**Automated liquid nitrogen sample freezer**

**Who and why**
- Hospital biobanks keep 2 mL vials in cold nitrogen vapour.
- Staff now reach into the cold and lift full stacks of boxes by hand. They want the freezer to open, present the right stack and lift it.

**Capacity and duty**
- At least 11,500 vials, in standard boxes 133 or 76 mm square and 52 mm high.
- Powered lift rated at 15 kg.
- Top boxes below -150 °C. Nitrogen loss below 10 litres a day when shut.
- The opening stays free of frost and dew in a normal laboratory.

**Room and handling**
- In use: at most 1.0 m wide, 1.4 m deep and 2.5 m high.
- At most 360 kg empty. One person can roll it on a level floor and lock it.
- Usable by staff 1.5 m tall. Anything they stand on carries 1,000 N.

**Connections**
- 230 V through an IEC C14 inlet; 350 W for drives and controls, besides the supply's own losses.
- Liquid nitrogen at 1.5 bar, through a half-inch SAE 45° flare with a 3/4-16 thread.
- A contact for the building's alarm.

**Safety**
- Apart from the lift, nothing inside moves under power while the opening is uncovered. An emergency stop cuts all drives.
- In a power cut, filling and alarms run for 5 hours. The lid moves by hand with less than 100 N, and every sample can still be reached.

**Volume, cost and maker**
- 100 a year. Factory cost aim: €15,000.
- The maker is a stainless vacuum-vessel shop with its own sheet-metal and machine shop.
- There is money for only one dedicated tool above €5,000.

**Design reasoning**

## A small mouth over a large store

The vials need about 120 large boxes. I stack them ten high in racks: twelve large racks hold 12,000 vials and four small ones 1,000.

A lid over the whole store would be simple, but a 708 mm mouth has 4.9 times the area of a 320 mm one. So the neck is 320 mm, set 202 mm off the tank's axis, and the store turns beneath it. Every rack then rises straight through the neck with a little over 4 mm to spare. A funnel under the neck leads the rack's top in.

## Holding the vacuum and keeping out the heat

The outer shell is 800 mm across, in 3 mm stainless 304. As a perfect cylinder 835 mm long it buckles at about 0.42 MPa, four times atmospheric pressure. At 2 mm that falls to 0.15 MPa, too little for a rolled shell that may get dented. The inner shell is pushed outwards, so 2 mm is enough: 0.1 MPa × 375 / 2 = 19 MPa.

The neck is the main heat leak. Its wall is 0.5 mm: 503 mm² × 11 W/m K × 220 K / 209.5 mm gives about 6 W, or 3 litres a day. A 2 mm neck would use 12 litres and miss the limit alone. Air pressure on the bore pulls the inner vessel down with 8 kN. With its weight that makes about 9 kN, or 18 MPa in the thin wall.

The outer top head is 5 mm, because the neck pierces it close beside its pole. The bottom one is 3 mm, for which the ASME rule for domes allows only 0.0625 × 193,000 × (3 / 1,200)² = 0.075 MPa, less than the vacuum's 0.1. It must become 4 mm, for 0.13; the model doesn't have that yet. A 10 W heater round the outer neck is there to keep frost off the rim.

## Turning the store from the warm side

A bearing under the store would sit in the cold inside a welded vessel, beyond grease and service. I hang the store from two paired 7006 bearings in a milled housing on the warm deck. Only a dry PTFE bush steadies its foot. The shaft is a 32 × 1.5 mm tube. Its 144 mm² of metal conducts about 0.5 W; a solid bar would conduct 5.6 times as much.

The outer neck passes 36 mm from the axis, which limits the gear. A 4:1 wheel with the same pinion would have a tip radius of 61.5 mm. So the pair has 20 and 40 teeth of module 1.5, and a bought 50:1 gearhead does the rest. The drive gives 28 N m, and 56 at peak. Bringing about 105 kg at 0.25 m radius up to 15°/s in one second takes under 2 N m; the rest is for seal drag and ice. In a jam the teeth see 1,867 N / (16 × 1.5 × 0.32) = 243 MPa, so they are C45.

A magnetic switch under the lid's arm removes the servo's torque unless the lid's plug stands in the neck. The store therefore brings the rack first, and the lid opens after.

## A lid that can neither fall nor trap

The lid swings on a 16 mm shaft, 250 mm from its centre. It weighs less than 10 N m about the hinge, and a worm gearmotor rated at 14 N m drives it. A friction limiter slips at 16 N m, so the lid stays at any angle and yields to a hand: (16 + 10) / 0.417 = 62 N at the rim. The 6 mm cross pin then sees 1,000 N on each shear face, or 35 MPa.

The foam plug leaves 4 mm all round, and the gasket has a 100 mm gap for boil-off. A fan beside it draws the fog down through a duct.

## One rope over three rings of racks

The racks stand at three radii, and a rope must hang plumb over each. From the column, a fixed reach of 450 mm can't serve the inner ring, whose farthest point is 428 mm away. A fixed 370 mm would put the outer racks 113 mm from the neck's centre, where half a rack no longer fits inside the 160 mm radius. So the winch rides on a trolley that slides 80 mm along the arm.

Powered swing and slide would need two more drives. The cost aim rules them out: a hand moves both, and ball plungers mark the positions.

The hoist lifts 150 N on a radius of 26 mm, which takes 3.9 N m. The gearmotor gives 5.5 and slips at 6.5, or 250 N on the rope. A snag at full reach, with the arm's own weight, puts about 133 N m on the swing. Its two 6006 bearings stand 43 mm apart and carry 3.1 kN each. The hollow 30 mm spindle sees 55 MPa, and the 85 × 85 × 4 mm column 4 MPa.

The lift sets the height. A raised rack's foot stands at 1,310 mm, and rack, handle, hook and arm stack up to 2,215 mm.

## Steps that don't hang on the tank

The rim is at 1,229 mm, too high for a short person to work over. Two treads, at 230 and 455 mm, bring it to 774 mm above the feet. The steps stand on rubber at the front and on the base's floor behind, where two pins hold them, and lift off without tools for moving. With 1,000 N at mid-span, the lips of the 3 mm upper tread see about 65 MPa. The four castors carry about 100 kg each on average and are rated for 250.

## Where the one tool goes

Large shelves number 12,000 a year, so they get the progressive die. The 4,000 small ones are laser-cut and folded. Everything else follows from 100 units:

- Heads, funnel and lid cover are spun; shells and necks are rolled and welded.
- Racks and covers are cut and bent, the covers in 5052 aluminium.
- Shafts are turned, and the bearing housing is milled with both seats bored in one set-up.
- The column is a sawn extrusion with screw ports.
- The console's hollow shoulder is printed in PA12.

Drives, valves, bellows, sensors and castors are bought; the controller board is our own.

## Liquid at the back, wires in front

Two normally closed valves in series feed the tank, so one stuck valve can't overfill it. Liquid shut in between them would burst the pipe as it warms, so a tee between the two carries a relief valve, which opens at 3.5 bar and blows off through its own pipe at the back. A second one guards the supply side. The valves sit on a laminate saddle behind a welded bulkhead, which keeps melt water from the electrics. The hoist's drive rides on the trolley. Only a power and a bus cable therefore climb the column and twist in the spindle's 16 mm bore.

## Closing the vessel, and reaching what wears

The carousel can't pass the neck, so it goes in before the inner top head is welded on. The insulated inner vessel is lowered into the outer shell, which is closed and evacuated. The tank is then bolted to its base. The deck frame with its valves, the hood, the carousel's drive, the column, the lid and the arm follow.

Afterwards, with the top cover off, the servo lifts out on its own plate. With the hatch and hood wall off as well, a puller draws housing, bearings and seal up through the deck.

## Check against the brief

- **Vials:** met, 13,000 in both box sizes against 11,500.
- **Lift:** met, 15 kg with the limiter at 250 N.
- **Top boxes below -150 °C:** to be tested; a probe sits at their level.
- **Nitrogen loss:** to be tested. The neck's 3 litres leave 7 for plug, blanket, shaft and pipes, whose leaks have still to be added up.
- **Frost and dew:** to be tested.
- **Size:** met, 856 of 1,000 mm wide, 1,225 of 1,400 mm deep from steps to vent elbows, and 2,217 of 2,500 mm high over the screws.
- **Mass:** to be weighed. The estimate is 320 kg, and thicker inner heads add about 7 kg for each millimetre and the outer bottom head 4, against 40 kg in hand.
- **Rolling and locking:** two brakes are fitted; the push is to be tested.
- **Staff of 1.5 m:** to be tested. **Treads:** the upper one meets 1,000 N at mid-span by calculation, with 65 of 205 MPa; the lower one is still to be calculated, and a foot on the edge of either is to be tested.
- **Connections:** the fittings are met. The 24 V side peaks at 264 + 72 + 10 = 346 W with one axis moving at a time. That is barely inside 350 W, and is to be tested with the battery recharging.
- **Guarding and emergency stop:** met. The lid's switch disarms the store, and the stop button's relay cuts the 24 V to all three drives.
- **Power cut:** the lid meets its limit at 62 N, and a lever frees the store's brake; turning it by hand through the gears is to be tested. The hoist stands still, so racks of about 6 kg must then be lifted by hand, which is also to be tested. The 60 Wh battery gives 6 hours at a mean 10 W, but screen and board take 8.5 W and two open fill valves 20 more. The true mean has to be worked out, then tested.
- **Cost:** not costed. The hand-moved arm, the single press tool and the bought gearheads serve it. Quotes must show that the spinning formers and the column's extrusion die stay below €5,000 each.

Weak spots that stay open:

- A raised rack clears the hood by 5 mm and its screw heads by only 2. It is lower than the console's top, so it must be parked with the trolley in. The arm's sag must be worked out, and the column lengthened if it eats up the 2 mm; then this needs a trial under load.
- In a full jam the spindle's short keyseat would pass yield, at 4,480 N / (6 × 3.3 mm) = 226 MPa against 205, unless the nut's clamping carries part of the torque. It needs a stronger steel or a lower peak torque before release.
- The outer bottom head must become 4 mm before the first vacuum is drawn.
- The foot bush is sealed in for life, so its wear is to be tested.
- Upright, the freezer is too tall for a 2.1 m door; arm and column have to come off.

The gravest: the inner heads' knuckles are estimated at 160 MPa, near enough to yield to need a pressure test. Against 205 MPa that leaves a factor of 1.3 where vessels are given 1.5, so these 3 mm heads can't be released: thicker sheet must replace them before the first vacuum is drawn. How thick is still to be worked out, at the neck's hole above all: it reaches 365 mm from the tank's axis, and the upper knuckle starts at 360. The model still has the 3 mm heads.

design.py (build123d, millimetres) builds the pieces and their assembly, and ends with product, the parts list, where each made piece names the folder of its shop programs. Its other words: bodies: what moves as one, the first standing still; joins: how the copies of a body hold; joints: a tree, each at 0 in the pose drawn; after: joints that move first; holds_by: the pair that keeps a setting, or hand, or load; lifts_off: kept on by its weight, or free to be pulled out; loose: taken away before the rest moves; stops: copies that meet at the end of a range; couples: gears, screws, belts and cables; followers: pushed along until they touch; springs: their two ends; cables: drawn only; order: each copy with the way it comes from, and how far; show: about six seconds of the product at work; carries: the load of its use; yearly: how many are made in a year; spec: the ratings, loads, sizes and flows of such a product; drives: what moves each axis; tools: tool points with their payload; tolerances: datums, sizes and fits that matter, by piece. Part 1 of 5:

FILE: design.py
"""Automated liquid nitrogen sample freezer: vacuum vessel, powered carousel, powered lid and rack hoist."""
from functools import cache
from math import acos, asin, atan2, cos, degrees, dist, hypot, radians, sin, sqrt, tan

from build123d import *


# ---------------------------------------------------------------- sizes: vessel
TANK_R, SHELL_T, SHELL_Z = 400, 3, (190, 1025)
INNER_R, INNER_T, INNER_HEAD_T, INNER_Z = 376, 2, 3, (216, 999)
CROWN, STRAIGHT, KNUCKLE, INNER_KNUCKLE = 1200, 10, 25, 20  # torispherical heads
TOP_HEAD_T, TOP_KNUCKLE = 5, 23  # the outer top head carries the neck, close beside its pole
POLE_HOLE, WELD_GAP = 40.2, 0.2
NECK, NECK_BORE, NECK_T, NECK_TOP, NECK_RING_T = (0, -202), 320, 0.5, 1229, 1.5
OUTER_NECK_D, OUTER_NECK_T = 332, 3
NECK_FOOT, FLARE, FLARE_T = 1018, (8, 16), 1.5  # a funnel under the neck leads the racks in
NECK_COLLAR_D, NECK_COLLAR_T = 325.4, 1.5  # it joins the inner head to the neck's foot, so that all of the thin neck stands in the vacuum
HEATER_Z, HEATER_T, HEATER_ANGLES = (1188, 1213), 1.5, (120, 420)  # round the outer neck, against frost and dew
BLANKET_T = 12  # 40 layers of foil and glass paper
DIP_D, DIP_WALL, DIP_R, DIP_Z, PROBE_TUBE_Z = 10, 1, 365, (225, 1204), 1000
DIP_ANGLES, PROBE_ANGLE = (126, 117, 111), 105  # fill, level and low probe; the top probe has a short tube
DIP_BELLOWS_D, DIP_BELLOWS_Z, DIP_BRACKET_Z = 18, (1058, 1180), 240  # the inner vessel shrinks 1.6 sideways here
BELLOWS_D, BELLOWS_Z, FOLD_PITCH, FOLD_T, CUFF_T = 44, (978, 1127), 4, 0.2, 2
WELL_D, WELL_WALL, WELL_TOP, WELL_FLOOR_T = 60, 1.5, 1088, 3  # the centre bellows stands in a well, which makes it long
PORT, PORT_D, PORT_Z = (-40, 344), 36, (1058, 1106)
SEAT_R, POST_ANGLES, POST_D, FOOT_D = 345, (0, 61, 137, 182, 215, 325), 30, 40
PEDESTAL_Z, BUSH_Z, STEADY_D, STEADY_Z = (122, 320), (290, 316), 24, (96, 168)
HANDLE_Z = 913

# ---------------------------------------------------------------- sizes: base and steps
BASE_R, BASE_T, BASE_Z = 425, 4, (82, 195)
FLOOR_Z, FLOOR_T, FLOOR_BORE = 105, 8, 540
CASTOR_R, CASTOR_HOLES, WHEEL_D, WHEEL_W, TRAIL = 335, (80, 60), 75, 38, 28
BRAKE_CASTOR_R, PEDAL, PEDAL_W = 350, [(-28, -12), (-70, -60), (-160, -60)], 30  # the rear pair doesn't swivel: its pedals always stand 50 out from the base
STEP_W, STEP_T, STEP_Z = 544, 3, (4, 455)
STEP_FRONT, STEP_HEEL, STEP_ARCH = (-775, -582), -634, (-492, 284)
WING_ANGLE, WING_R, WING_END, WING_UNDER = 28, 419, 2, 170  # each side runs on to the base ring
STEP_FOOT_R, STEP_LIFT = TANK_R + 3, 90  # lifted so far, the steps pass over the base ring and beside the tank, and come away
STEP_PIN_R, STEP_PIN, STEP_PIN_HOLE = 410, (6, 30), 7  # they stand on the floor, and their feet on two upright pins in the base
SHOE_Y, SHOE_GRIP = (-765, -645), 4  # rubber under each side keeps the tank from rolling
TRIM_WALL, TRIM_GRIP = 2, 10
UPPER_TREAD = [(-592, 418), (-578, 451), (-422, 451), (-422, 418)]
LOWER_TREAD = [(-675, 8), (-675, 227), (-541, 227), (-541, 200)]
STRIP, STRIPS = (530, 54, 2), [(-546, 452.5), (-455, 452.5), (-642, 228.5), (-574, 228.5)]

# ---------------------------------------------------------------- sizes: carousel and racks
TRAY_R, TRAY_T, TRAY_Z, TRAY_BOLT_R = 354, 6, 345, 42
DIVIDER_T, DIVIDER_H, SECTOR_T = 2, 550, 4
SKIRT_Z = 270, TRAY_Z + DIVIDER_H
CELL_PLAY, CELL_R = 1.5, 2.5  # round each rack, in the sector plate
CONE_D, CONE_H, CONE_STUB = 28, 26, 8  # one under each rack
SHAFT_D, SHAFT_WALL, SHAFT_Z, SPIGOT = 32, 1.5, (365, 1115), 15
PINTLE_D, PINTLE_Z = 20, 285
BEARING, SEAL = (30, 55, 13), (38, 50, 7)  # bearings 7006 and 6006
ABUTMENT, TRACK_Z = 35.5, (1133, 1143.5)  # a 20 degree cone leads the seal from the bearings' shoulder onto its track
JOURNAL, BEARING_SEAT, SEAL_SEAT = BEARING[0] + 0.01, BEARING[1] - 0.02, SEAL[1] - 0.04  # k6, N7 and P7
CAROUSEL_BEARING_Z, GEAR_Z, SPINDLE_TOP = 1147, (1174, 1190), 1199
MODULE, WHEEL_TEETH, PINION_TEETH, BACKLASH = 1.5, 40, 20, 0.1
PINION_Y = MODULE * (WHEEL_TEETH + PINION_TEETH) / 2
HOUSING_X, HOUSING_Y, HOUSING_TOP, MOTOR_PLATE_T = (-50, 50), (-35, 79), 1200, 8
PLATE_SPLIT = 24  # the servo lifts out on its own plate, behind the deck's edge
HOUSING_BOLTS = [(x, y) for y in (-22, 34, 66) for x in (-38, 38)]
HOUSING_DOWELS = [(x, y) for y in (10, 50) for x in (-40, 40)]
PULLER_HOLES = [(-41, -5), (41, -5)]  # M6, for a bridge that draws housing and bearings off the spindle
GEARHEAD_HOLES = [(x, y) for x in (-12, 12) for y in (-12, 12)]
ENCODER_HOLES = [(-15, 0), (15, 0)]
LARGE, SMALL, RACK_T, RACK_TOP_T = (139, 141), (82, 84), 0.6, 1.5  # for standard 133 and 76 mm cryoboxes
LEVELS, LEVEL, SHELF_LIP, SHELF_SHORT, RACK_BEND = 10, 55, 10, 2, 1
RACK_H = LEVELS * LEVEL + SHELF_LIP
RACK_FOOT_H, RACK_FOOT_IN, RACK_FOOT_T = 22, 14, 1  # it tapers on all four sides, and finds the cell
LARGE_SPOTS, SMALL_SPOT, SMALL_TURN = [(73, 250), (250, 74), (104, 102)], (209, 211), 45  # each rack rises straight through the neck, with 4 to spare
INNER_RACK = 2  # the last of a sector's large spots
BAIL_D, BAIL_W, BAIL_SLOPE, BAIL_BEND, BAIL_FOOT = 5, 56, 60, 10, 28  # a gable, in whose peak the hook centres itself
BAIL_PEAK = BAIL_D / 2 + BAIL_W / 2 * tan(radians(BAIL_SLOPE))
BAIL_H = round(BAIL_PEAK - BAIL_BEND * (1 / cos(radians(BAIL_SLOPE)) - 1), 1)
ROD_D, ROD_HOLE, ROD_IN, ROD_BEND = 2.5, 3.2, 4.5, 5
CRYOBOX = (133, 133, 52)

# ---------------------------------------------------------------- sizes: deck and shroud
FRAME_R, FRAME_T, FRAME_TOP = 416, 8, 1136
FRAME_Z = FRAME_TOP - FRAME_T
SKIN_T, BAND_R, BAND_Z, LUG_R = 2, 421, (1020, 1205), 403
RIM_R, RIM_Z, RIM_REAR_Z, RIM_STEP, RIM_END = 428, 1150, 1195, (-3, 5), 159
DECK_TOP, DECK_T, HOOD_TOP = 1221, 3, 1305
WALL_X, WALL_Y, WALL_BACK, WALL_END, WALL_RADII = 166, 21, 152, -76, (16, 20, 90)
CONSOLE_X, CONSOLE_Y, CONSOLE_DEPTH, CONSOLE_H, CONSOLE_LEAN, PRINT_T = 200, -116, 57, 151, 17, 3
CONSOLE_D = CONSOLE_DEPTH / cos(radians(CONSOLE_LEAN))
SHOULDER_SCREWS = [(178, -88), (191, -98)]
SCREEN_AT, BEZEL, GLASS, SCREEN_BODY = (304, 78), (192, 130, 4), (158, 96), (180, 116, 30)
SCREEN_HOLES = [(x, y) for x in (-70, 70) for y in (-42, 42)]
STOP_AT, BUTTON_AT, READER_AT = (316, -168), (232, -178), (218, -232)
FAN_AT, FAN_HOLES, FAN_DEPTH, DUCT_D, DUCT_WALL = (-215, -290), 50, 25, 60, 1.5
GRILLE_SCREWS, HATCH_SCREWS, HATCH_W, HATCH_FRONT = [(-37, 0), (37, 0)], [(-59, -10), (59, -10)], 130, -52
WALL_LUGS, WALL_LUG = [(-372, WALL_BACK), (-110, WALL_Y), (65, WALL_Y)], (20, 18)
COLLAR_PLATE, COLLAR_SCREW_X = (186, 143), 87.5
RELEASE_PLUG_AT, RELEASE_PLUG_D = (0, 192), 30  # over the lever that frees the carousel's brake
DECK_PILLARS = [(150, -365), (-150, -365), (365, -140), (-385, 70), (-100, -25)]
TOP_PILLARS = [(-140, 65), (66, 60), (345, 170), (101, 372), (-290, 235), (215, 315)]

# ---------------------------------------------------------------- sizes: electrics and valves
SUPPLY_AT, SUPPLY_HOLES, SUPPLY_PLATE_HOLES = (-55, 175), (150, 50), (190, 128)
SERVO_DRIVE_AT, SERVO_DRIVE = (140, 178), (75, 100, 32)
RELAY_AT, RELAY = (225, 185), (45, 60, 40)
FUSES_AT, FUSES, FUSE_YS = (282, 167), (48, 48, 30), (15, 5, -5, -15)  # carousel, hoist, lid and neck heater
BATTERY_AT, BATTERY = (126, 69), (92, 66, 50)
BOARD_AT, BOARD, BOARD_LIFT = (270, 72), (180, 110, 1.6), 10
BOARD_HOLES = [(x, y) for x in (-66, 0, 66) for y in (-31, 31)]
SOCKETS = [(19 * (k - (count - 1) / 2), y) for y, count in ((45, 9), (-45, 8)) for k in range(count)]
INLET_ANGLE, INLET_R, INLET_Z, ALARM_Y, EARTH_AT = 45, 412, 1168, -47, (315, 205)
PIPE_Z, PIPE_BORE, BODY_W, BODY_Z, HOSE_R = 1173, 8, 26, (-17, 13), 45
NPT, NPT_STUB, NPT_PORT, NPT_GAP = 13.72, 12, 11, 3  # 1/4 NPT seals on its taper, so 3 of thread shows; drawn parallel
VALVE_L, CROSS_L, CROSS_PORTS, STRAINER_L, STRAINER_PORT, VENT_L, NIPPLE_L = 44, 70, (19, 51), 67, 45, 82, 134
TEE_L, TEE_PORT = 28, 9  # between the fill valves: its relief valve lets out liquid that they shut in
LAGGING_T, SADDLE_PLAY_D, VALVE_WASHER = 12, 6.8, (12, 4.3, 1.6)  # the saddle's wide holes take up the turn by which a taper thread may stop early or late
BULKHEAD, BULKHEAD_TOP, BULKHEAD_LEAD = [(-262, 321), (-232, 252), (180, 252), (180, 374)], 1301, (140, 1281)  # it parts the wet bay from the electrics
VALVE_HOLES = (10, 26)

# ---------------------------------------------------------------- sizes: lid
LID_D, LID_T, LID_Z, LID_EDGE, GASKET_T = 335, 1.2, (1236, 1250), 8, 10
PLUG_D, PLUG_TIP_D, PLUG_Z, VENT_W, VENT_ANGLE = NECK_BORE - 8, 250, 1125, 100, 53  # the gas leaves by the 4 mm round the plug
LID_ANGLE, LID_REACH, HINGE_Z, LID_OPEN = 150, 250, 1270, 100
LID_ARM_L, LID_ARM_W, LID_ARM_H, LID_BOLT_R = 335, 120, 40, 45
LID_PIN_D, LIMITER_D, LIMITER_H = 6, 34, 10  # a cross pin makes arm and shaft one; the gearmotor's friction limiter lets a hand move both
GUARD_X, GUARD, GUARD_HOLES, GUARD_GRIP = -57, (26, 36, 13), [(0, -11), (0, 11)], 9  # the safety switch on the deck, and its magnet under the lid's arm
LID_BUFFER, LID_BUFFER_Z, COVER_BACK_T = (20, 25), 17, 4
HINGE_D, HINGE_PLAY, HINGE_SEAT, HINGE_POST, HINGE_POST_Y, HINGE_POST_TOP = 16, 0.1, 18, (54, 12), 61.5, 28
POST_HOLES = [(x, z) for x in (-20, 20) for z in (16, -36)]
POST_FEET, POST_PINS, POST_HEADS, VANE_Y = (-9, 9), (-20, 20), (-13, 13), -80.5
HINGE_COVER_Z, HINGE_COVER_FACE, HINGE_COVER_ENDS, COVER_SWEEP = (1224, 1300), -34, (165, -92), 340
COVER_SLIT_Y, COVER_SLIT = 116, (4, 18)
LID_CABLE = (110, 45)

# ---------------------------------------------------------------- sizes: column and arm
COLUMN_AT, COLUMN_W, COLUMN_R, COLUMN_T, COLUMN_PORTS = (-265, 97), 85, 6, 4, 62
COLUMN_FOOT, COLUMN_BOLTS, COLUMN_DOWELS = (160, 12), 125, [(-62, 0), (0, 62)]
CAP_TOP, CAP_T, CAP_BORE, COLUMN_CABLE_Z, COLUMN_CABLE_D = 2042, 10, BEARING[0] + 0.03, 1200, 20
SWING_FLANGE, SWING_BOLTS_R = (64, 8), 24
COLLAR_D, COLLAR_H, COLLAR_DOWEL, DIMPLE_D = 78, 40, (30, 0), 4.2
PLUNGER_GAP = 0.97  # between a plunger's nose and the face with its dimples
ARM_ANGLE, REACH, SWING = 21, 450, (-100, 10)
ARM_TOP, ARM_W, ARM_ROOT, ARM_NOSE, ARM_CORNER = 2215, 150, -144, 452, 16
ARM_SKIRT = [(5, 2080), (45, 2127)]
TRAY_W, TRAY_ROOT, TRAY_TOP, ARM_BELLY = 140, -138, 2135, [(50, 2057), (72, 2083)]
BEAM_W, BEAM_T, BEAM_Z, BEAM_H, BEAM_X, BEAM_TONGUE = 134, 4, 2089, 54, (-118, 504), 68
BEAM_TOP = BEAM_Z + BEAM_T
TROLLEY_TRAVEL = 80  # winch, pulley and boss slide in by hand: over the inner racks, and to take a hoisted rack past the console
TROLLEY_W, TROLLEY_X, TROLLEY_SIDE = 124, (170, REACH + 26), [(370, 40), (408, 78)]  # its sides rise toward the pulley
SLIDER_D, SLIDER_H, SLIDER_STEM, SLOT_W, BOSS_GAP = 16, 5, 8, 8.5, 1
SLIDERS, TROLLEY_DETENT_X, SLIDER_WASHER = [(246, -30), (246, 30)], 262, (12, 4.3, 1)
TROLLEY_Z = BEAM_TOP + SLIDER_H
TROLLEY_TOP = TROLLEY_Z + BEAM_T
HUB_D, HUB_FLANGE, HUB_SPACER, HUB_LIP = 68, (108, 10), 30, 6
HUB_H = 2 * BEARING[2] + HUB_SPACER + HUB_LIP
HUB_BOLTS = [(x, y) for x in (-40, 40) for y in (-19, 19)]
WASHER_H, NUT_H = 7, 7
FINGER_ANGLE, FINGER_R, FINGER_SIZE, FINGER_Z, FINGER_HOLES = 60, 50, (18, 30), 2043, [(-2.5, -9), (-2.5, 9)]
DETENT_Z, BUFFER_Z, BUFFER_D, BUFFER_L, STOP_PIN = 2051, 2073, 12, 8, (8, 20)
DRUM_X, WINCH_Z, DRUM_D, DRUM_Y, ROPE_D, ROPE_TURNS = 204, TROLLEY_TOP + 52, 50, (-24, 14), 2, 13
ROPE_R = (DRUM_D + ROPE_D) / 2
PULLEY_X, PULLEY_BEARING = REACH - ROPE_R, (12, 28, 8)
WINCH_FEET = [(DRUM_X + x, y) for x in (-22, 22) for y in (24, 42)]
HOIST_DRIVE_AT, HOIST_DRIVE, SLACK_X = (DRUM_X + 117, -32), (40, 100, 28), 340
CLINCH_D, ROPE_HOLE, SPACER_TUBE, LATCH_BORE = 7.1, 2.5, (16, 1.5), 5.1
ARM_PILLARS = [(x, side * y) for x, y in ((-100, 44), (494, 20)) for side in (-1, 1)]
CLIP_POST, CLIP_POST_H, CLIP_REACH, CLIP_BORE, CLIP_T = (72, -51), 100, 15, 13, 1.2  # it takes the weight of the cables that go on to the trolley
CLIP_AXIS = CLIP_BORE / 2 + CLIP_T
TRAY_SCREWS, BOSS_SCREWS = [(x, y) for x in (175, 430) for y in (-46, 46)], [(REACH - 18, 0), (REACH + 18, 0)]
BOSS_D, BOSS_H, TOP_SWITCH_X, LAMP_X, KEY_YS = 80, 12, REACH - 61, 200, (-5, 22)
SWITCH_HOLES, SWITCH_LEAD, TROLLEY_GROMMET, LAMP_LEAD = [(-15, 0), (5, 0)], (TOP_SWITCH_X - 5, 0), (8, 5), (141, 8)
LEAD_WAY_X = 66  # the leads of buttons and lamp rise through the beam here
HOOK_Z, HOOK_T, HOOK_EYE, HOOK_MOUTH, HOOK_FLOOR = 1921, 6, 101, 35, 9
HOOK_SEAT = HOOK_FLOOR + BAIL_D / 2 + 1  # the handle's peak arches over the hook's edges
LATCH_PIVOT, LATCH_STOPS, LATCH_OPEN = 60, [(-20, 20), (3, 80.6)], 40
SPRING_D, SPRING_R, SPRING_TURNS, SPRING_PITCH, SPRING_PRELOAD = 1.2, 3.6, 6, 1.22, 40  # about 95 N mm on the shut latch
SPRING_LEG, SPRING_HOLE, SPRING_BEND, SPRING_Y, PIVOT_L = 16, 1.5, 1.5, -7, 12
STRIKER_D, STRIKER_Z = 60, (123, 135)
SWIVEL_Z = STRIKER_Z[0] - 3  # the hook turns square to any handle, and the rack to the operator, without twisting the rope
LEVER_PIVOT, LEVER_RANGE = (14, 0, -15), (-14, 6)  # the top switch's lever
HOIST_TRAVEL = HOOK_Z + HOOK_MOUTH - (TRAY_Z + RACK_FOOT_H + RACK_H + BAIL_H)
HOOK_BESIDE = 36  # so far from a handle the hook goes down, and then enters it

PITCH = {3: 0.5, 4: 0.7, 5: 0.8, 6: 1, 8: 1.25, 10: 1.5, 20: 1.5, 25: 1.5, 30: 1.5, NPT: 1.411}
CLEAR = {3: 3.4, 4: 4.5, 5: 5.5, 6: 6.6, 8: 9, 10: 11}
UP, DOWN, CUT, KEEP = (0, 0, 1), (0, 0, -1), Mode.SUBTRACT, Mode.INTERSECT
ON_END, FLIP = (Align.CENTER, Align.CENTER, Align.MIN), Rot(180, 0, 0)
FRONT = Plane.XZ  # sketches in x and z; its normal is -y


# ---------------------------------------------------------------- drawing aids
def polar(r, angle):
    return r * cos(radians(angle)), r * sin(radians(angle))


def circle_of(r, count, first=0):
    return [polar(r, first + 360 * k / count) for k in range(count)]


def square_of(w, h=None, about=(0, 0)):
    return [(about[0] + x * w / 2, about[1] + y * (h or w) / 2) for x in (-1, 1) for y in (-1, 1)]


def moved(spots, by):
    return [(x + by[0], y + by[1]) for x, y in spots]


def plan(place, spots):
    """Where spots of a turned frame lie in the frame around it."""
    return [tuple((place * Pos(*spot)).position)[:2] for spot in spots]


def standing(spots, z, frame=Location()):
    return [frame * Pos(x, y, z) for x, y in spots]


def hanging(spots, z, frame=Location()):
    return [frame * Pos(x, y, z) * FLIP for x, y in spots]


def copies(shape, places):
    return [place * shape for place in places]


def aimed(at, way):
    return Location(Plane(at, z_dir=way))


def outline(corners, radii=0):
    """A polygon, each corner rounded by its radius."""
    points = [Vector(*c) for c in corners]
    radii = radii if isinstance(radii, (list, tuple)) else [radii] * len(points)
    arcs, edges = [], []
    for a, p, b, r in zip(points[-1:] + points[:-1], points, points[1:] + points[:1], radii):
        u, v = (a - p).normalized(), (b - p).normalized()
        half = radians(u.get_angle(v)) / 2
        arcs.append((p + u * (r / tan(half)), p + (u + v).normalized() * (r / sin(half) - r), p + v * (r / tan(half))) if r else (p, p, p))
    for (a, middle, b), (c, _, _) in zip(arcs, arcs[1:] + arcs[:1]):
        if (a - b).length > 1e-6:
            edges.append(Edge.make_three_point_arc(a, middle, b))
        if (b - c).length > 1e-6:
            edges.append(Edge.make_line(b, c))
    return Face(Wire(edges))


def ribbon(corners, t, radii):
    """The section of bent sheet: corners of its middle line, and the inside radius of each bend."""
    points = [Vector(*c) for c in corners]
    radii = radii if isinstance(radii, (list, tuple)) else [radii] * (len(points) - 2)
    ways = [(b - a).normalized() for a, b in zip(points, points[1:])]
    left, right = [], []
    for p, u, v, r in zip(points, ways[:1] + ways, ways + ways[-1:], [0, *radii, 0]):
        aside = Vector(-u.Y - v.Y, u.X + v.X) * (t / 2 / (1 + u.dot(v)))
        to_left = u.cross(v).Z > 0
        left.append((p + aside, r and r + t * (not to_left)))
        right.append((p - aside, r and r + t * to_left))
    return outline(*zip(*left, *reversed(right)))


def prism(face, start, end, plane=Plane.XY, mode=Mode.ADD):
    extrude(plane.offset(start) * face, amount=end - start, dir=plane.z_dir, mode=mode)


def disc(d, z0, z1, spots=((0, 0),), mode=Mode.ADD):
    with Locations(*[(x, y, z0) for x, y in spots]):
        Cylinder(d / 2, z1 - z0, align=ON_END, mode=mode)


def holes(d, z0, z1, spots=((0, 0),)):
    disc(d, z0, z1, spots, CUT)


def block(x, y, z, mode=Mode.ADD):
    with Locations((x[0], y[0], z[0])):
        Box(x[1] - x[0], y[1] - y[0], z[1] - z[0], align=Align.MIN, mode=mode)


def pad(w, l, r, z0, z1, at=(0, 0), mode=Mode.ADD):
    a, b, d, c = square_of(w, l, at)
    prism(outline([a, b, c, d], r), z0, z1, mode=mode)


def peg(d, starts, way, length, mode=Mode.ADD):
    with Locations(*[aimed(at, way) for at in starts]):
        Cylinder(d / 2, length, align=ON_END, mode=mode)


def drilled(d, starts, way, depth):
    """Blind holes that end in the drill's point."""
    peg(d, starts, way, depth, CUT)
    with Locations(*[aimed(Vector(at) + Vector(way) * depth, way) for at in starts]):
        Cone(d / 2, 0, d / 2 / tan(radians(59)), align=ON_END, mode=CUT)


def tapped(d, starts, way, depth):
    """Blind threads, drilled three pitches deeper."""
    peg(d, starts, way, depth, CUT)
    drilled(round(d - PITCH[d], 1), starts, way, depth + 3 * PITCH[d])


def sunk(d, spots, z, way):
    """Countersinks for ISO 10642 heads."""
    with Locations(*[aimed((x, y, z), way) for x, y in spots]):
        Cone(1.12 * d, 0.5 * d, 0.62 * d, align=ON_END, mode=CUT)


def level(spots, z):
    return [(x, y, z) for x, y in spots]


def turned(profile, radii=0):
    """Revolves a profile of (diameter, z)."""
    revolve(FRONT * outline([(d / 2, z) for d, z in profile], radii), Axis.Z)


def sector(a0, a1, z0, z1, mode=CUT):
    prism(outline([(0, 0), *(polar(2 * RIM_R, a0 + (a1 - a0) * k / 4) for k in range(5))]), z0, z1, mode=mode)


def wall_cut(points, r):
    """Cuts an outline of (angle, z) square through a rolled wall."""
    middle = (min(a for a, _ in points) + max(a for a, _ in points)) / 2
    ends = [Wire.make_polygon([Vector(d, d * tan(radians(a - middle)), z).rotate(Axis.Z, middle) for a, z in points]) for d in (0.8 * r, 1.1 * r)]
    add(Solid.make_loft(ends, ruled=True), mode=CUT)


def sleeve(d, bore, length):
    with BuildPart() as part:
        disc(d, 0, length)
        if bore:
            holes(bore, 0, length)
    return part.part


def hexagon(across, z0, z1, mode=Mode.ADD):
    prism(outline(circle_of(across / sqrt(3), 6)), z0, z1, mode=mode)


# ---------------------------------------------------------------- vessel
def head_rise(r, t, knuckle):
    """Height of a head's outside above its rim."""
    return STRAIGHT + CROWN + t - sqrt((CROWN - knuckle) ** 2 - (r - t - knuckle) ** 2)


OUTER, OUTER_TOP, INNER = (TANK_R, SHELL_T, KNUCKLE), (TANK_R, TOP_HEAD_T, TOP_KNUCKLE), (INNER_R, INNER_HEAD_T, INNER_KNUCKLE)
OUTER_POLES = SHELL_Z[0] - head_rise(*OUTER), SHELL_Z[1] + head_rise(*OUTER_TOP)
INNER_POLES = INNER_Z[0] - head_rise(*INNER), INNER_Z[1] + head_rise(*INNER)
DIPS = [polar(DIP_R, a) for a in (*DIP_ANGLES, PROBE_ANGLE)]
OUTER_OPENINGS = [(DIP_BELLOWS_D + 0.25, DIPS), (PORT_D + 0.25, [PORT]), (OUTER_NECK_D + 0.3, [NECK])]
INNER_OPENINGS = [(DIP_D + 0.2, DIPS), (NECK_COLLAR_D + 0.3, [NECK])]
OUTER_POLE_HOLE, INNER_POLE_HOLE = BELLOWS_D + WELD_GAP, WELL_D + WELD_GAP


def sag(r):
    return CROWN - sqrt(CROWN**2 - r**2)


def head_section(r, t, knuckle, hole, layers):
    """Half a section of a head, between two distances from its inside; the rim is at z = 0."""
    lean = degrees(asin((r - t - knuckle) / (CROWN - knuckle)))
    crown, corner = Vector(0, head_rise(r, t, knuckle) - t - CROWN), Vector(r - t - knuckle, STRAIGHT)
    edges, ends = [], []
    for out in layers:
        start = degrees(asin(hole / 2 / (CROWN + out)))
        dome = [crown + Vector(polar(CROWN + out, 90 - a)) for a in (start, lean / 2, lean)]
        bend = [corner + Vector(polar(knuckle + out, a)) for a in (90 - lean, 40, 0)]
        ends.append((dome[0], Vector(r - t + out, 0)))
        edges += [Edge.make_three_point_arc(*dome), Edge.make_three_point_arc(*bend), Edge.make_line(bend[2], ends[-1][1])]
    return Face(Wire(edges + [Edge.make_line(a, b) for a, b in zip(*ends)]))


def head(sizes, openings=(), pole=POLE_HOLE):
    with BuildPart() as part:
        revolve(FRONT * head_section(*sizes, pole, (0, sizes[1])), Axis.Z)
        for d, spots in openings:
            holes(d, STRAIGHT, 120, spots)
    return part.part


def make_outer_bottom_head():
    return head(OUTER)


def make_outer_top_head():
    return head(OUTER_TOP, OUTER_OPENINGS, OUTER_POLE_HOLE)


def make_inner_bottom_head():
    return head(INNER)


def make_inner_top_head():
    return head(INNER, INNER_OPENINGS, INNER_POLE_HOLE)


def make_outer_shell():
    return sleeve(2 * TANK_R, 2 * (TANK_R - SHELL_T), SHELL_Z[1] - SHELL_Z[0])


def make_inner_shell():
    return sleeve(2 * INNER_R, 2 * (INNER_R - INNER_T), INNER_Z[1] - INNER_Z[0])


def make_inner_neck():
    return sleeve(NECK_BORE + 2 * NECK_T, NECK_BORE, NECK_TOP - NECK_RING_T - NECK_FOOT)


def flare_wall(top):
    """The funnel's cone, from its mouth at z = 0 up to this height."""
    (wide, high), lean = FLARE, atan2(*FLARE)
    mouth, inside = NECK_BORE / 2 + wide, NECK_BORE / 2 + wide - top * wide / high
    return [(mouth, 0), (mouth + FLARE_T * cos(lean), FLARE_T * sin(lean)), (inside + FLARE_T / cos(lean), top), (inside, top)]


def make_neck_flare():
    with BuildPart() as part:
        revolve(FRONT * outline(flare_wall(FLARE[1])), Axis.Z)
    return part.part


def slanted_tube(d, t, pole, way, square=False):
    """A tube about the neck, from z = 0 up or down (way) to the slant of a dome whose pole lies at this height. square: the outside takes the slant of mid-wall, as a laser-cut edge needs."""
    near, far = (pole - sag(-NECK[1] + side * d / 2) for side in (-1, 1))
    middle, rise = (near + far) / 2, (near - far) / 2 * (1 - square * t / d)
    end = middle + way * (rise + 5)
    with BuildPart() as part:
        disc(d, *sorted((0, end)))
        holes(d - 2 * t, *sorted((0, end)))
        prism(outline([(-d, middle - 2 * rise), (d, middle + 2 * rise), (d, end + way * 50), (-d, end + way * 50)]), -d, d, Plane.YZ, CUT)
    return part.part


def make_outer_neck(square=False):
    """Hangs from z = 0; its foot stands 4 through the head."""
    return slanted_tube(OUTER_NECK_D, OUTER_NECK_T, OUTER_POLES[1] - TOP_HEAD_T - 4 - (NECK_TOP - NECK_RING_T), -1, square)


def make_neck_collar():
    """Stands on the flare, at z = 0; its top stands 4 through the head."""
    return slanted_tube(NECK_COLLAR_D, NECK_COLLAR_T, INNER_POLES[1] + 4 - NECK_FOOT, 1)


def make_neck_heater():
    """It leaves out the side toward the gear housing."""
    (start, end), height = HEATER_ANGLES, HEATER_Z[1] - HEATER_Z[0]
    with BuildPart() as part:
        disc(OUTER_NECK_D + 2 * HEATER_T, 0, height)
        holes(OUTER_NECK_D, 0, height)
        sector(end - 360, start, 0, height)
    return part.part


def make_neck_ring():
    return sleeve(OUTER_NECK_D, NECK_BORE, NECK_RING_T)


def make_dip_tube():
    return sleeve(DIP_D, DIP_D - 2 * DIP_WALL, DIP_Z[1] - DIP_Z[0])


def make_probe_tube():
    return sleeve(DIP_D, DIP_D - 2 * DIP_WALL, DIP_Z[1] - PROBE_TUBE_Z)


def make_dip_bracket():
    with BuildPart() as part:
        disc(2 * (INNER_R - INNER_T - WELD_GAP), 0, INNER_T)
        holes(2 * (DIP_R - DIP_D), 0, INNER_T)
        sector(min(DIP_ANGLES) - 3, max(DIP_ANGLES) + 3, 0, INNER_T, KEEP)
        holes(DIP_D + 0.5, 0, INNER_T, DIPS[:len(DIP_ANGLES)])
    return part.part


def bellows(d, crest, cuff, count, length):
    """Thin folds between two weld ends; they are drawn square."""
    root, end = d / 2 - CUFF_T + 0.5, cuff + count * FOLD_PITCH
    folds = [(r, cuff + FOLD_PITCH * (k + along)) for k in range(count) for r, along in ((root, 0.25), (crest / 2, 0.25), (crest / 2, 0.75), (root, 0.75))]
    revolve(FRONT * ribbon([(root, cuff), *folds, (root, end)], FOLD_T, 0), Axis.Z)
    for z0, z1 in ((0, cuff), (end, length)):
        turned([(d - 2 * CUFF_T, z0), (d, z0), (d, z1), (d - 2 * CUFF_T, z1)])


def make_dip_bellows():
    top = DIP_BELLOWS_Z[1] - DIP_BELLOWS_Z[0]
    with BuildPart() as part:
        bellows(DIP_BELLOWS_D, 21, 18, 24, top)
        disc(DIP_BELLOWS_D, top - 4, top)
        holes(DIP_D + 0.1, top - 4, top)
    return part.part


def make_vacuum_port():
    top = PORT_Z[1] - PORT_Z[0]
    with BuildPart() as part:
        turned([(18.5, 0), (PORT_D - 1, 0), (PORT_D, 0.5), (PORT_D, top - 0.5), (PORT_D - 1, top), (20, top), (20, top - 14), (18.5, top - 14)])
    return part.part


def clip_groove(bore, z):
    """The groove for a DIN 472 circlip that lies on height z, from the bore's mouth downward."""
    return [(bore, z + 1.3), (bore + 1.4, z + 1.3), (bore + 1.4, z), (bore, z)]


def make_pedestal():
    """Its mouth is relieved, which leaves the steady 40 of free length against the heat."""
    seat, top, floor = round(INNER_POLES[0] + INNER_HEAD_T + sag(25) - PEDESTAL_Z[0], 2), PEDESTAL_Z[1] - PEDESTAL_Z[0], BUSH_Z[0] - PEDESTAL_Z[0]
    with BuildPart() as part:
        turned([(0, 50), (STEADY_D, 50), (STEADY_D, 30), (STEADY_D + 3, 27), (STEADY_D + 3, 0), (38, 0), (40, 1), (40, seat), (50, seat), (50, top - 1), (48, top),
                (31, top), (30, top - 0.5), *clip_groove(30, BUSH_Z[1] - PEDESTAL_Z[0]), (30, floor), (22, floor), (22, floor - 12), (0, floor - 12)])
    return part.part


def make_guide_bush():
    """Cold, it shrinks free of its seat and its bore closes by 0.4; the circlip keeps it in."""
    top = BUSH_Z[1] - BUSH_Z[0] - 0.1
    with BuildPart() as part:
        turned([(PINTLE_D + 0.6, 0), (29, 0), (30.06, 1), (30.06, top), (PINTLE_D + 3.6, top), (PINTLE_D + 0.6, top - 1.5)])
    return part.part


def make_steady():
    length = STEADY_Z[1] - STEADY_Z[0]
    with BuildPart() as part:
        turned([(14, 0), (STEADY_D - 2.1, 0), (STEADY_D - 0.1, 1), (STEADY_D - 0.1, length - 1), (STEADY_D - 2.1, length), (14, length)])
    return part.part


def make_steady_socket():
    """Its floor, where the steady stands, is z = 0."""
    seat = round(OUTER_POLES[0] + SHELL_T + sag(25) - STEADY_Z[0], 2)
    with BuildPart() as part:
        turned([(0, -8), (38, -8), (40, -7), (40, seat), (50, seat), (50, 15), (48, 16), (STEADY_D + 2, 16), (STEADY_D, 15), (STEADY_D, 0), (0, 0)])
    return part.part


SEAT_SLOPE = degrees(asin(SEAT_R / (CROWN + SHELL_T)))
SEAT_SAG = (CROWN + SHELL_T) * (1 - cos(radians(SEAT_SLOPE)))
FOOT_H = round(OUTER_POLES[0] + SEAT_SAG - FLOOR_Z - FLOOR_T, 2)
POST_H = round(FRAME_Z - OUTER_POLES[1] + CROWN + TOP_HEAD_T - sqrt((CROWN + TOP_HEAD_T) ** 2 - SEAT_R**2), 2)


def stud(d, height, thread):
    """Round bar with a tapped square end at z = 0, and the other end mitred to a head."""
    with BuildPart() as part:
        disc(d, 0, height + d)
        with Locations(Pos(0, 0, height) * Rot(0, -SEAT_SLOPE, 0)):
            Box(2 * d, 2 * d, 2 * d, align=ON_END, mode=CUT)
        tapped(10, [(0, 0, 0)], UP, thread)
    return part.part


def make_tank_foot():
    return stud(FOOT_D, FOOT_H, 15)


def make_frame_post():
    return stud(POST_D, POST_H, 20)


def make_bellows():
    with BuildPart() as part:
        bellows(BELLOWS_D, 52, 10, 30, BELLOWS_Z[1] - BELLOWS_Z[0])
    return part.part


def make_well_tube():
    return sleeve(WELL_D, WELL_D - 2 * WELL_WALL, WELL_TOP - BELLOWS_Z[0])


def make_well_floor():
    return sleeve(WELL_D - 2 * WELL_WALL - WELD_GAP, BELLOWS_D + WELD_GAP, WELL_FLOOR_T)


def make_blanket():
    height, layers = INNER_Z[1] - INNER_Z[0], (INNER_HEAD_T, INNER_HEAD_T + BLANKET_T)
    with BuildPart() as part:
        disc(2 * (INNER_R + BLANKET_T), 0, height)
        holes(2 * INNER_R, 0, height)
        revolve(Pos(0, 0, height) * (FRONT * head_section(*INNER, 70, layers)), Axis.Z)
        revolve(FLIP * (FRONT * head_section(*INNER, 180, layers)), Axis.Z)
        holes(NECK_COLLAR_D + 3, height, height + 120, [NECK])
        holes(DIP_D + 6, height, height + 120, DIPS)
    return part.part


def make_adsorbent():
    with BuildPart() as part:
        revolve(FRONT * head_section(*INNER, 70, (INNER_HEAD_T, INNER_HEAD_T + 14)), Axis.Z)
        disc(170, 0, 120, mode=KEEP)
    return part.part


def make_relief_plug():
    with BuildPart() as part:
        turned([(0, -11), (20, -11), (20, 0), (23.8, 0), (23.8, 2), (30.4, 2), (30.4, 0), (34, 0), (34, 4), (0, 4)])
        hexagon(22, 4, 14)
    return part.part


HANDLE_PIVOT = (TANK_R + 11, 0, 24)


def make_handle_plate():
    x, _, z = HANDLE_PIVOT
    with BuildPart() as part:
        disc(2 * TANK_R + 5, -40, 40)
        prism(outline([(-68, -36), (68, -36), (68, 36), (-68, 36)], 12), TANK_R - 20, TANK_R + 20, Plane.YZ, KEEP)
        for y in (53, -63):
            prism(outline([(TANK_R - 6, z - 8), (x + 7, z - 8), (x + 7, z + 8), (TANK_R - 6, z + 8)], [0, 7, 7, 0]), y, y + 10, FRONT)
        holes(2 * TANK_R, -40, 40)
        peg(8.3, [(x, -70, z)], (0, 1, 0), 140, CUT)
    return part.part


def make_handle_bail():
    """Its heels meet the plate when it stands level."""
    x, _, z = HANDLE_PIVOT
    with BuildPart() as part:
        for side in (-1, 1):
            peg(8, [(x, side * 46, z)], (0, side, 0), 17)
            prism(outline([(x - 4, z - 56), (x + 4, z - 56), (x + 4, z + 11), (x - 4, z + 4)]), *sorted((side * 45, side * 52.8)), FRONT)
        peg(8, [(x, -46, z - 50)], (0, 1, 0), 92)
    return part.part


def make_handle_grip():
    x, _, z = HANDLE_PIVOT
    with BuildPart() as part:
        peg(16, [(x, -45, z - 50)], (0, 1, 0), 90)
        peg(8, [(x, -45, z - 50)], (0, 1, 0), 90, CUT)
    return part.part


# ---------------------------------------------------------------- base and steps
BASE_IN = BASE_R - BASE_T - WELD_GAP
PLAIN_CASTORS = [Rot(0, 0, a) * Pos(CASTOR_R, 0, FLOOR_Z) * Rot(0, 0, 180) for a in (225, 315)]
BRAKE_CASTORS = [Pos(*polar(BRAKE_CASTOR_R, a), FLOOR_Z) * Rot(0, 0, -90) for a in (45, 135)]
CASTOR_BOLTS = [spot for place in BRAKE_CASTORS + PLAIN_CASTORS for spot in plan(place, square_of(*CASTOR_HOLES))]
STEP_FOOT_ANGLES = [(WING_END - WING_ANGLE) / 2, 180 - (WING_END - WING_ANGLE) / 2]
STEP_PINS = [polar(STEP_PIN_R, a) for a in STEP_FOOT_ANGLES]
TANK_BOLTS = circle_of(SEAT_R, 4)


def make_base_band():
    return sleeve(2 * BASE_R, 2 * (BASE_R - BASE_T), BASE_Z[1] - BASE_Z[0])


def make_base_floor():
    with BuildPart() as part:
        disc(2 * BASE_IN, 0, FLOOR_T)
        holes(FLOOR_BORE, 0, FLOOR_T)
        holes(8, 0, FLOOR_T, CASTOR_BOLTS)
        holes(STEP_PIN[0], 0, FLOOR_T, STEP_PINS)
        holes(CLEAR[10], 0, FLOOR_T, TANK_BOLTS)
    return part.part


def base_ledge(a0, a1):
    with BuildPart() as part:
        disc(2 * BASE_IN, 0, BASE_T)
        holes(2 * TANK_R + 3, 0, BASE_T)
        sector(a0, a1, 0, BASE_T, KEEP)
    return part.part


def make_front_ledge():
    return base_ledge(182 + WING_ANGLE, 358 - WING_ANGLE)


def make_rear_ledge():
    return base_ledge(WING_END + 0.5, 179.5 - WING_END)


STEP_X = (STEP_W - STEP_T) / 2
WING_Y = -(WING_R - STEP_X * cos(radians(WING_ANGLE))) / sin(radians(WING_ANGLE))
WING = Plane((STEP_X, WING_Y, 0), (*polar(1, 90 - WING_ANGLE), 0), (*polar(1, -WING_ANGLE), 0))  # the flat between the bend and the roll
WING_EDGE = (WING_UNDER, STEP_ARCH[1]), (dist(polar(WING_R, -WING_ANGLE), (STEP_X, WING_Y)) - 4, BASE_Z[1] + 3)  # it slopes down to the base ring


def make_right_step_side():
    (low, high), (arch_y, arch_z), half = STEP_Z, STEP_ARCH, (WING_ANGLE + WING_END) / 2
    path = [(STEP_X, STEP_FRONT[0] - 10), (STEP_X, WING_Y), polar(WING_R / cos(radians(half)), WING_END - half), polar(WING_R, WING_END)]
    with BuildPart() as part:
        prism(ribbon(path, STEP_T, [2 * STEP_T, WING_R - STEP_T / 2]), low, high)
        leg = outline([(STEP_FRONT[0], low), (STEP_HEEL, low), (arch_y, arch_z), (0, arch_z), (0, high), (STEP_FRONT[1], high)], [5, 5, 70, 0, 0, 8])
        bound = outline([(STEP_FRONT[0] - 20, 0), (WING_Y + 60, 0), (WING_Y + 60, high + 5), (STEP_FRONT[0] - 20, high + 5)])
        prism((bound - leg).face(), STEP_X - 5, STEP_X + 20, Plane.YZ, CUT)
        prism(outline([(20, 0), (20, arch_z), *WING_EDGE, (WING_EDGE[1][0], 0)]), -10, 10, WING, CUT)
        block((0, 2 * WING_R), (WING_Y, WING_R), (0, FLOOR_Z + FLOOR_T), CUT)
        wall_cut([(1 - WING_ANGLE, high), (1 - WING_ANGLE, high + 5), (WING_END + 1, high + 5), (WING_END + 1, BASE_Z[1] + 6)], WING_R)
    return part.part


def make_left_step_side():
    with BuildPart() as part:
        add(make_right_step_side())
        mirror(about=Plane.YZ, mode=Mode.REPLACE)
    return part.part


def make_step_foot():
    with BuildPart() as part:
        disc(2 * (WING_R - WELD_GAP) - STEP_T, 0, FLOOR_T)
        holes(2 * STEP_FOOT_R, 0, FLOOR_T)
        sector(-14, 14, 0, FLOOR_T, KEEP)
        holes(STEP_PIN_HOLE, 0, FLOOR_T, [(STEP_PIN_R, 0)])
    return part.part


def tread(section):
    with BuildPart() as part:
        prism(ribbon(section, STEP_T, 4), STEP_T - STEP_W / 2, STEP_W / 2 - STEP_T, Plane.YZ)
    return part.part


def make_upper_tread():
    return tread(UPPER_TREAD)


def make_lower_tread():
    return tread(LOWER_TREAD)


def make_tread_strip():
    with BuildPart() as part:
        pad(*STRIP[:2], 3, 0, STRIP[2])
    return part.part


def edge_trim(length, grip):
    """A rubber channel on the sheet's edge, which is the x axis."""
    w = STEP_T / 2 + TRIM_WALL
    with BuildPart() as part:
        prism(outline([(-w, -STEP_Z[0]), (w, -STEP_Z[0]), (w, grip), (-w, grip)], [1, 1, 0, 0]), 0, length, Plane.YZ)
        block((0, length), (-STEP_T / 2, STEP_T / 2), (0, grip), CUT)
    return part.part


def make_step_shoe():
    return edge_trim(SHOE_Y[1] - SHOE_Y[0], SHOE_GRIP)


def make_wing_trim():
    return edge_trim(round(dist(*WING_EDGE)) - 1, TRIM_GRIP)


AXLE_Z, FORK_W = WHEEL_D / 2 - FLOOR_Z, WHEEL_W + 8


def castor_top():
    pad(100, 85, 8, -4, 0)
    holes(CLEAR[8], -4, 0, square_of(*CASTOR_HOLES))


def castor_legs(top, trail):
    prism(outline([(-30, top), (32, top), (trail + 16, AXLE_Z - 13), (trail - 14, AXLE_Z - 13)], [0, 0, 12, 12]), -FORK_W / 2, FORK_W / 2, FRONT)
    block((-40, 60), (-WHEEL_W / 2 - 1, WHEEL_W / 2 + 1), (-FLOOR_Z, -19), CUT)
    peg(12, [(trail, -FORK_W / 2 - 2, AXLE_Z)], (0, 1, 0), FORK_W + 4)


def make_castor_plate():
    with BuildPart() as part:
        castor_top()
        turned([(0, -4), (56, -4), (62, -9), (14, -9), (14, -19.1), (22, -19.1), (20, -22), (0, -22)])
    return part.part


def make_castor_fork():
    with BuildPart() as part:
        castor_legs(-15, TRAIL)
        disc(64, -15, -9.1)
        holes(14.2, -19, -9)
    return part.part


def make_brake_castor_fork():
    with BuildPart() as part:
        castor_top()
        castor_legs(-4, 0)
        prism(ribbon(PEDAL, 4, 4), -PEDAL_W / 2, PEDAL_W / 2, FRONT)
    return part.part


def make_castor_wheel(trail):
    x, z = trail, AXLE_Z
    with BuildPart() as part:
        peg(WHEEL_D, [(x, -WHEEL_W / 2, z)], (0, 1, 0), WHEEL_W)
        fillet(part.edges().filter_by(GeomType.CIRCLE), 4)
        peg(12.2, [(x, -WHEEL_W / 2, z)], (0, 1, 0), WHEEL_W, CUT)
    return part.part


# ---------------------------------------------------------------- carousel
TRAY_BOLTS = circle_of(TRAY_BOLT_R, 4, 45)
SHAFT_BORE = SHAFT_D - 2 * SHAFT_WALL
QUARTERS = [Rot(0, 0, 90 * k) for k in range(4)]
LARGE_CELLS = [q * Pos(*spot, 0) for q in QUARTERS for spot in LARGE_SPOTS]
SMALL_CELLS = [q * Pos(*SMALL_SPOT, 0) * Rot(0, 0, SMALL_TURN) for q in QUARTERS]
CONES = [plan(cell, [(0, 0)])[0] for cell in LARGE_CELLS + SMALL_CELLS]


def make_tray():
    grid = [(50 * i + 25, 50 * j + 25) for i in range(-7, 7) for j in range(-7, 7)]
    with BuildPart() as part:
        disc(2 * (TRAY_R - WELD_GAP), 0, TRAY_T)
        holes(SHAFT_D + 0.4, 0, TRAY_T)
        holes(6, 0, TRAY_T, TRAY_BOLTS)
        holes(CONE_STUB + 0.3, 0, TRAY_T, CONES)
        holes(28, 0, TRAY_T, [spot for spot in grid if 70 < hypot(*spot) < TRAY_R - 28 and all(dist(spot, cone) > 24.5 for cone in CONES)])
    return part.part


def make_rack_cone():
    with BuildPart() as part:
        turned([(0, -TRAY_T), (CONE_STUB - 1, -TRAY_T), (CONE_STUB, 0.5 - TRAY_T), (CONE_STUB, 0), (CONE_D, 0), (CONE_D, 3), (4, CONE_H), (0, CONE_H)])
    return part.part


def make_skirt():
    return sleeve(2 * (TRAY_R + DIVIDER_T), 2 * TRAY_R, SKIRT_Z[1] - SKIRT_Z[0])


def make_divider():
    with BuildPart() as part:
        prism(outline([(SHAFT_D / 2 + 0.3, 0), (TRAY_R - WELD_GAP, 0), (TRAY_R - WELD_GAP, DIVIDER_H), (SHAFT_D / 2 + 0.3, DIVIDER_H)]), -DIVIDER_T / 2, DIVIDER_T / 2, FRONT)
        peg(40, [(70 + 75 * i, -DIVIDER_T, 75 + 105 * j) for i in range(4) for j in range(5)], (0, 1, 0), 2 * DIVIDER_T, CUT)
    return part.part

def make_sector_plate():
    """It has a cell for each rack, which guides it up and down."""
    with BuildPart() as part:
        disc(2 * (TRAY_R + DIVIDER_T), 0, SECTOR_T)
        for cells, size in ((LARGE_CELLS, LARGE), (SMALL_CELLS, SMALL)):
            with BuildSketch() as openings:
                with Locations(*cells):
                    RectangleRounded(size[0] + 2 * CELL_PLAY, size[1] + 2 * CELL_PLAY, CELL_R)
            extrude(openings.sketch, amount=SECTOR_T, mode=CUT)
        holes(SHAFT_D + 0.4, 0, SECTOR_T)
        holes(6, 0, SECTOR_T, [polar(135 - 14 * k, 90 * arm) for arm in range(4) for k in range(arm + 1)])  # one to four holes name the sector
    return part.part


def make_shaft_tube():
    return sleeve(SHAFT_D, SHAFT_BORE, SHAFT_Z[1] - SHAFT_Z[0])


def make_tray_hub():
    """The face that carries the tray is z = 0."""
    tip, joint = PINTLE_Z - TRAY_Z + TRAY_T, SHAFT_Z[0] - TRAY_Z + TRAY_T
    with BuildPart() as part:
        turned([(0, tip), (PINTLE_D - 4, tip), (PINTLE_D, tip + 4), (PINTLE_D, -10), (100, -10), (100, 0), (SHAFT_D, 0), (SHAFT_D, joint), (SHAFT_BORE - 0.1, joint),
                (SHAFT_BORE - 0.1, joint + SPIGOT - 1), (SHAFT_BORE - 2.1, joint + SPIGOT), (0, joint + SPIGOT)])
        holes(CLEAR[6], -10, 0, TRAY_BOLTS)
    return part.part


def keyway(width, length, z, floor, out, mode=CUT):
    """A round-ended slot or key on the +x side, about height z."""
    prism(outline([(-width / 2, z - length / 2), (width / 2, z - length / 2), (width / 2, z + length / 2), (-width / 2, z + length / 2)], width / 2), floor, out, Plane.YZ, mode)


WHEEL_BORE, WHEEL_KEY = 25, (8, 14, sum(GEAR_Z) / 2 - SHAFT_Z[1] - 1, 8.5)  # keyway DIN 6885
SPINDLE_L, SPINDLE_THREAD = SPINDLE_TOP - SHAFT_Z[1], 10
JOURNAL_Z = CAROUSEL_BEARING_Z - SHAFT_Z[1], CAROUSEL_BEARING_Z - SHAFT_Z[1] + 2 * BEARING[2] - 0.5
SEAL_TRACK = [z - SHAFT_Z[1] for z in TRACK_Z]


def make_carousel_spindle():
    """The shoulder on the shaft tube is z = 0; the top is threaded M25 x 1.5."""
    (seat, step), top, (low, high) = JOURNAL_Z, SPINDLE_L, SEAL_TRACK
    with BuildPart() as part:
        turned([(0, -SPIGOT), (SHAFT_BORE - 2.1, -SPIGOT), (SHAFT_BORE - 0.1, 1 - SPIGOT), (SHAFT_BORE - 0.1, 0), (SHAFT_D, 0), (SHAFT_D, low - 3), (SEAL[0], low), (SEAL[0], high),
                (ABUTMENT, seat), (JOURNAL, seat), (JOURNAL, step - 0.5), (JOURNAL - 1, step),
                (WHEEL_BORE - 0.02, step), (WHEEL_BORE - 0.02, top - 1), (WHEEL_BORE - 2, top), (6.1, top), (6.1, top - 3), (0, top - 3)])
        keyway(*WHEEL_KEY, WHEEL_BORE / 2 + 1)
    return part.part


def gear_outline(teeth):
    """Involute teeth of 20 degrees, one of them on +x."""
    pitch = MODULE * teeth / 2
    base, root, tip = pitch * cos(radians(20)), pitch - 1.25 * MODULE, pitch + MODULE
    unroll = lambda r: degrees(tan(acos(base / r)) - acos(base / r))
    half = lambda r: 90 / teeth - degrees(BACKLASH / 2 / pitch) + unroll(pitch) - unroll(max(r, base))
    radii, edges = [root + (tip - root) * k / 5 for k in range(6)], []
    for k in range(teeth):
        at = 360 * k / teeth
        rising, falling = ([Vector(polar(r, at + side * half(r))) for r in radii] for side in (-1, 1))
        edges += [Edge.make_spline(rising), Edge.make_three_point_arc(rising[-1], polar(tip, at), falling[-1]), Edge.make_spline(falling[::-1]),
                  Edge.make_three_point_arc(falling[0], polar(root, at + 180 / teeth), polar(root, at + 360 / teeth - half(root)))]
    return Face(Wire(edges))


GEAR_W, PINION_BORE, PINION_HUB = GEAR_Z[1] - GEAR_Z[0], 12, 7
WHEEL_KEYWAY, PINION_KEYWAY = (8, 15.8), (4, 7.8)
WHEEL_D_TIP, PINION_D_TIP, PINION_H = MODULE * (WHEEL_TEETH + 2), MODULE * (PINION_TEETH + 2), GEAR_W + PINION_HUB
WHEEL_BLANK = [(WHEEL_BORE, -0.5), (WHEEL_BORE + 1, -1), (37, -1), (37, 0), (WHEEL_D_TIP, 0), (WHEEL_D_TIP, GEAR_W), (WHEEL_BORE, GEAR_W)]
PINION_BLANK = [(PINION_BORE, 0), (PINION_D_TIP, 0), (PINION_D_TIP, GEAR_W), (24, GEAR_W), (24, PINION_H), (PINION_BORE + 1, PINION_H), (PINION_BORE, PINION_H - 0.5)]


def make_carousel_wheel():
    with BuildPart() as part:
        turned(WHEEL_BLANK)
        prism(gear_outline(WHEEL_TEETH), -1, GEAR_W, mode=KEEP)
        block((0, WHEEL_KEYWAY[1]), (-WHEEL_KEYWAY[0] / 2, WHEEL_KEYWAY[0] / 2), (-1, GEAR_W), CUT)
    return part.part


def make_pinion():
    top = PINION_H
    with BuildPart() as part:
        turned(PINION_BLANK)
        prism(gear_outline(PINION_TEETH), 0, top, mode=KEEP)
        block((0, PINION_KEYWAY[1]), (-PINION_KEYWAY[0] / 2, PINION_KEYWAY[0] / 2), (0, top), CUT)
        peg(4, [(0, 0, top - PINION_HUB / 2)], (-1, 0, 0), 13, CUT)
    return part.part


HOUSING_H, BEARING_FLOOR = HOUSING_TOP - FRAME_TOP, CAROUSEL_BEARING_Z - FRAME_TOP
GEAR_FLOOR, SEAL_FLOOR = BEARING_FLOOR + 2 * BEARING[2], BEARING_FLOOR - SEAL[2] - 2
WHEEL_ROOM, PINION_ROOM, SHAFT_HOLE, DOWEL_DEPTH, PULLER_DEPTH = 65, 46, 42, 10, 15
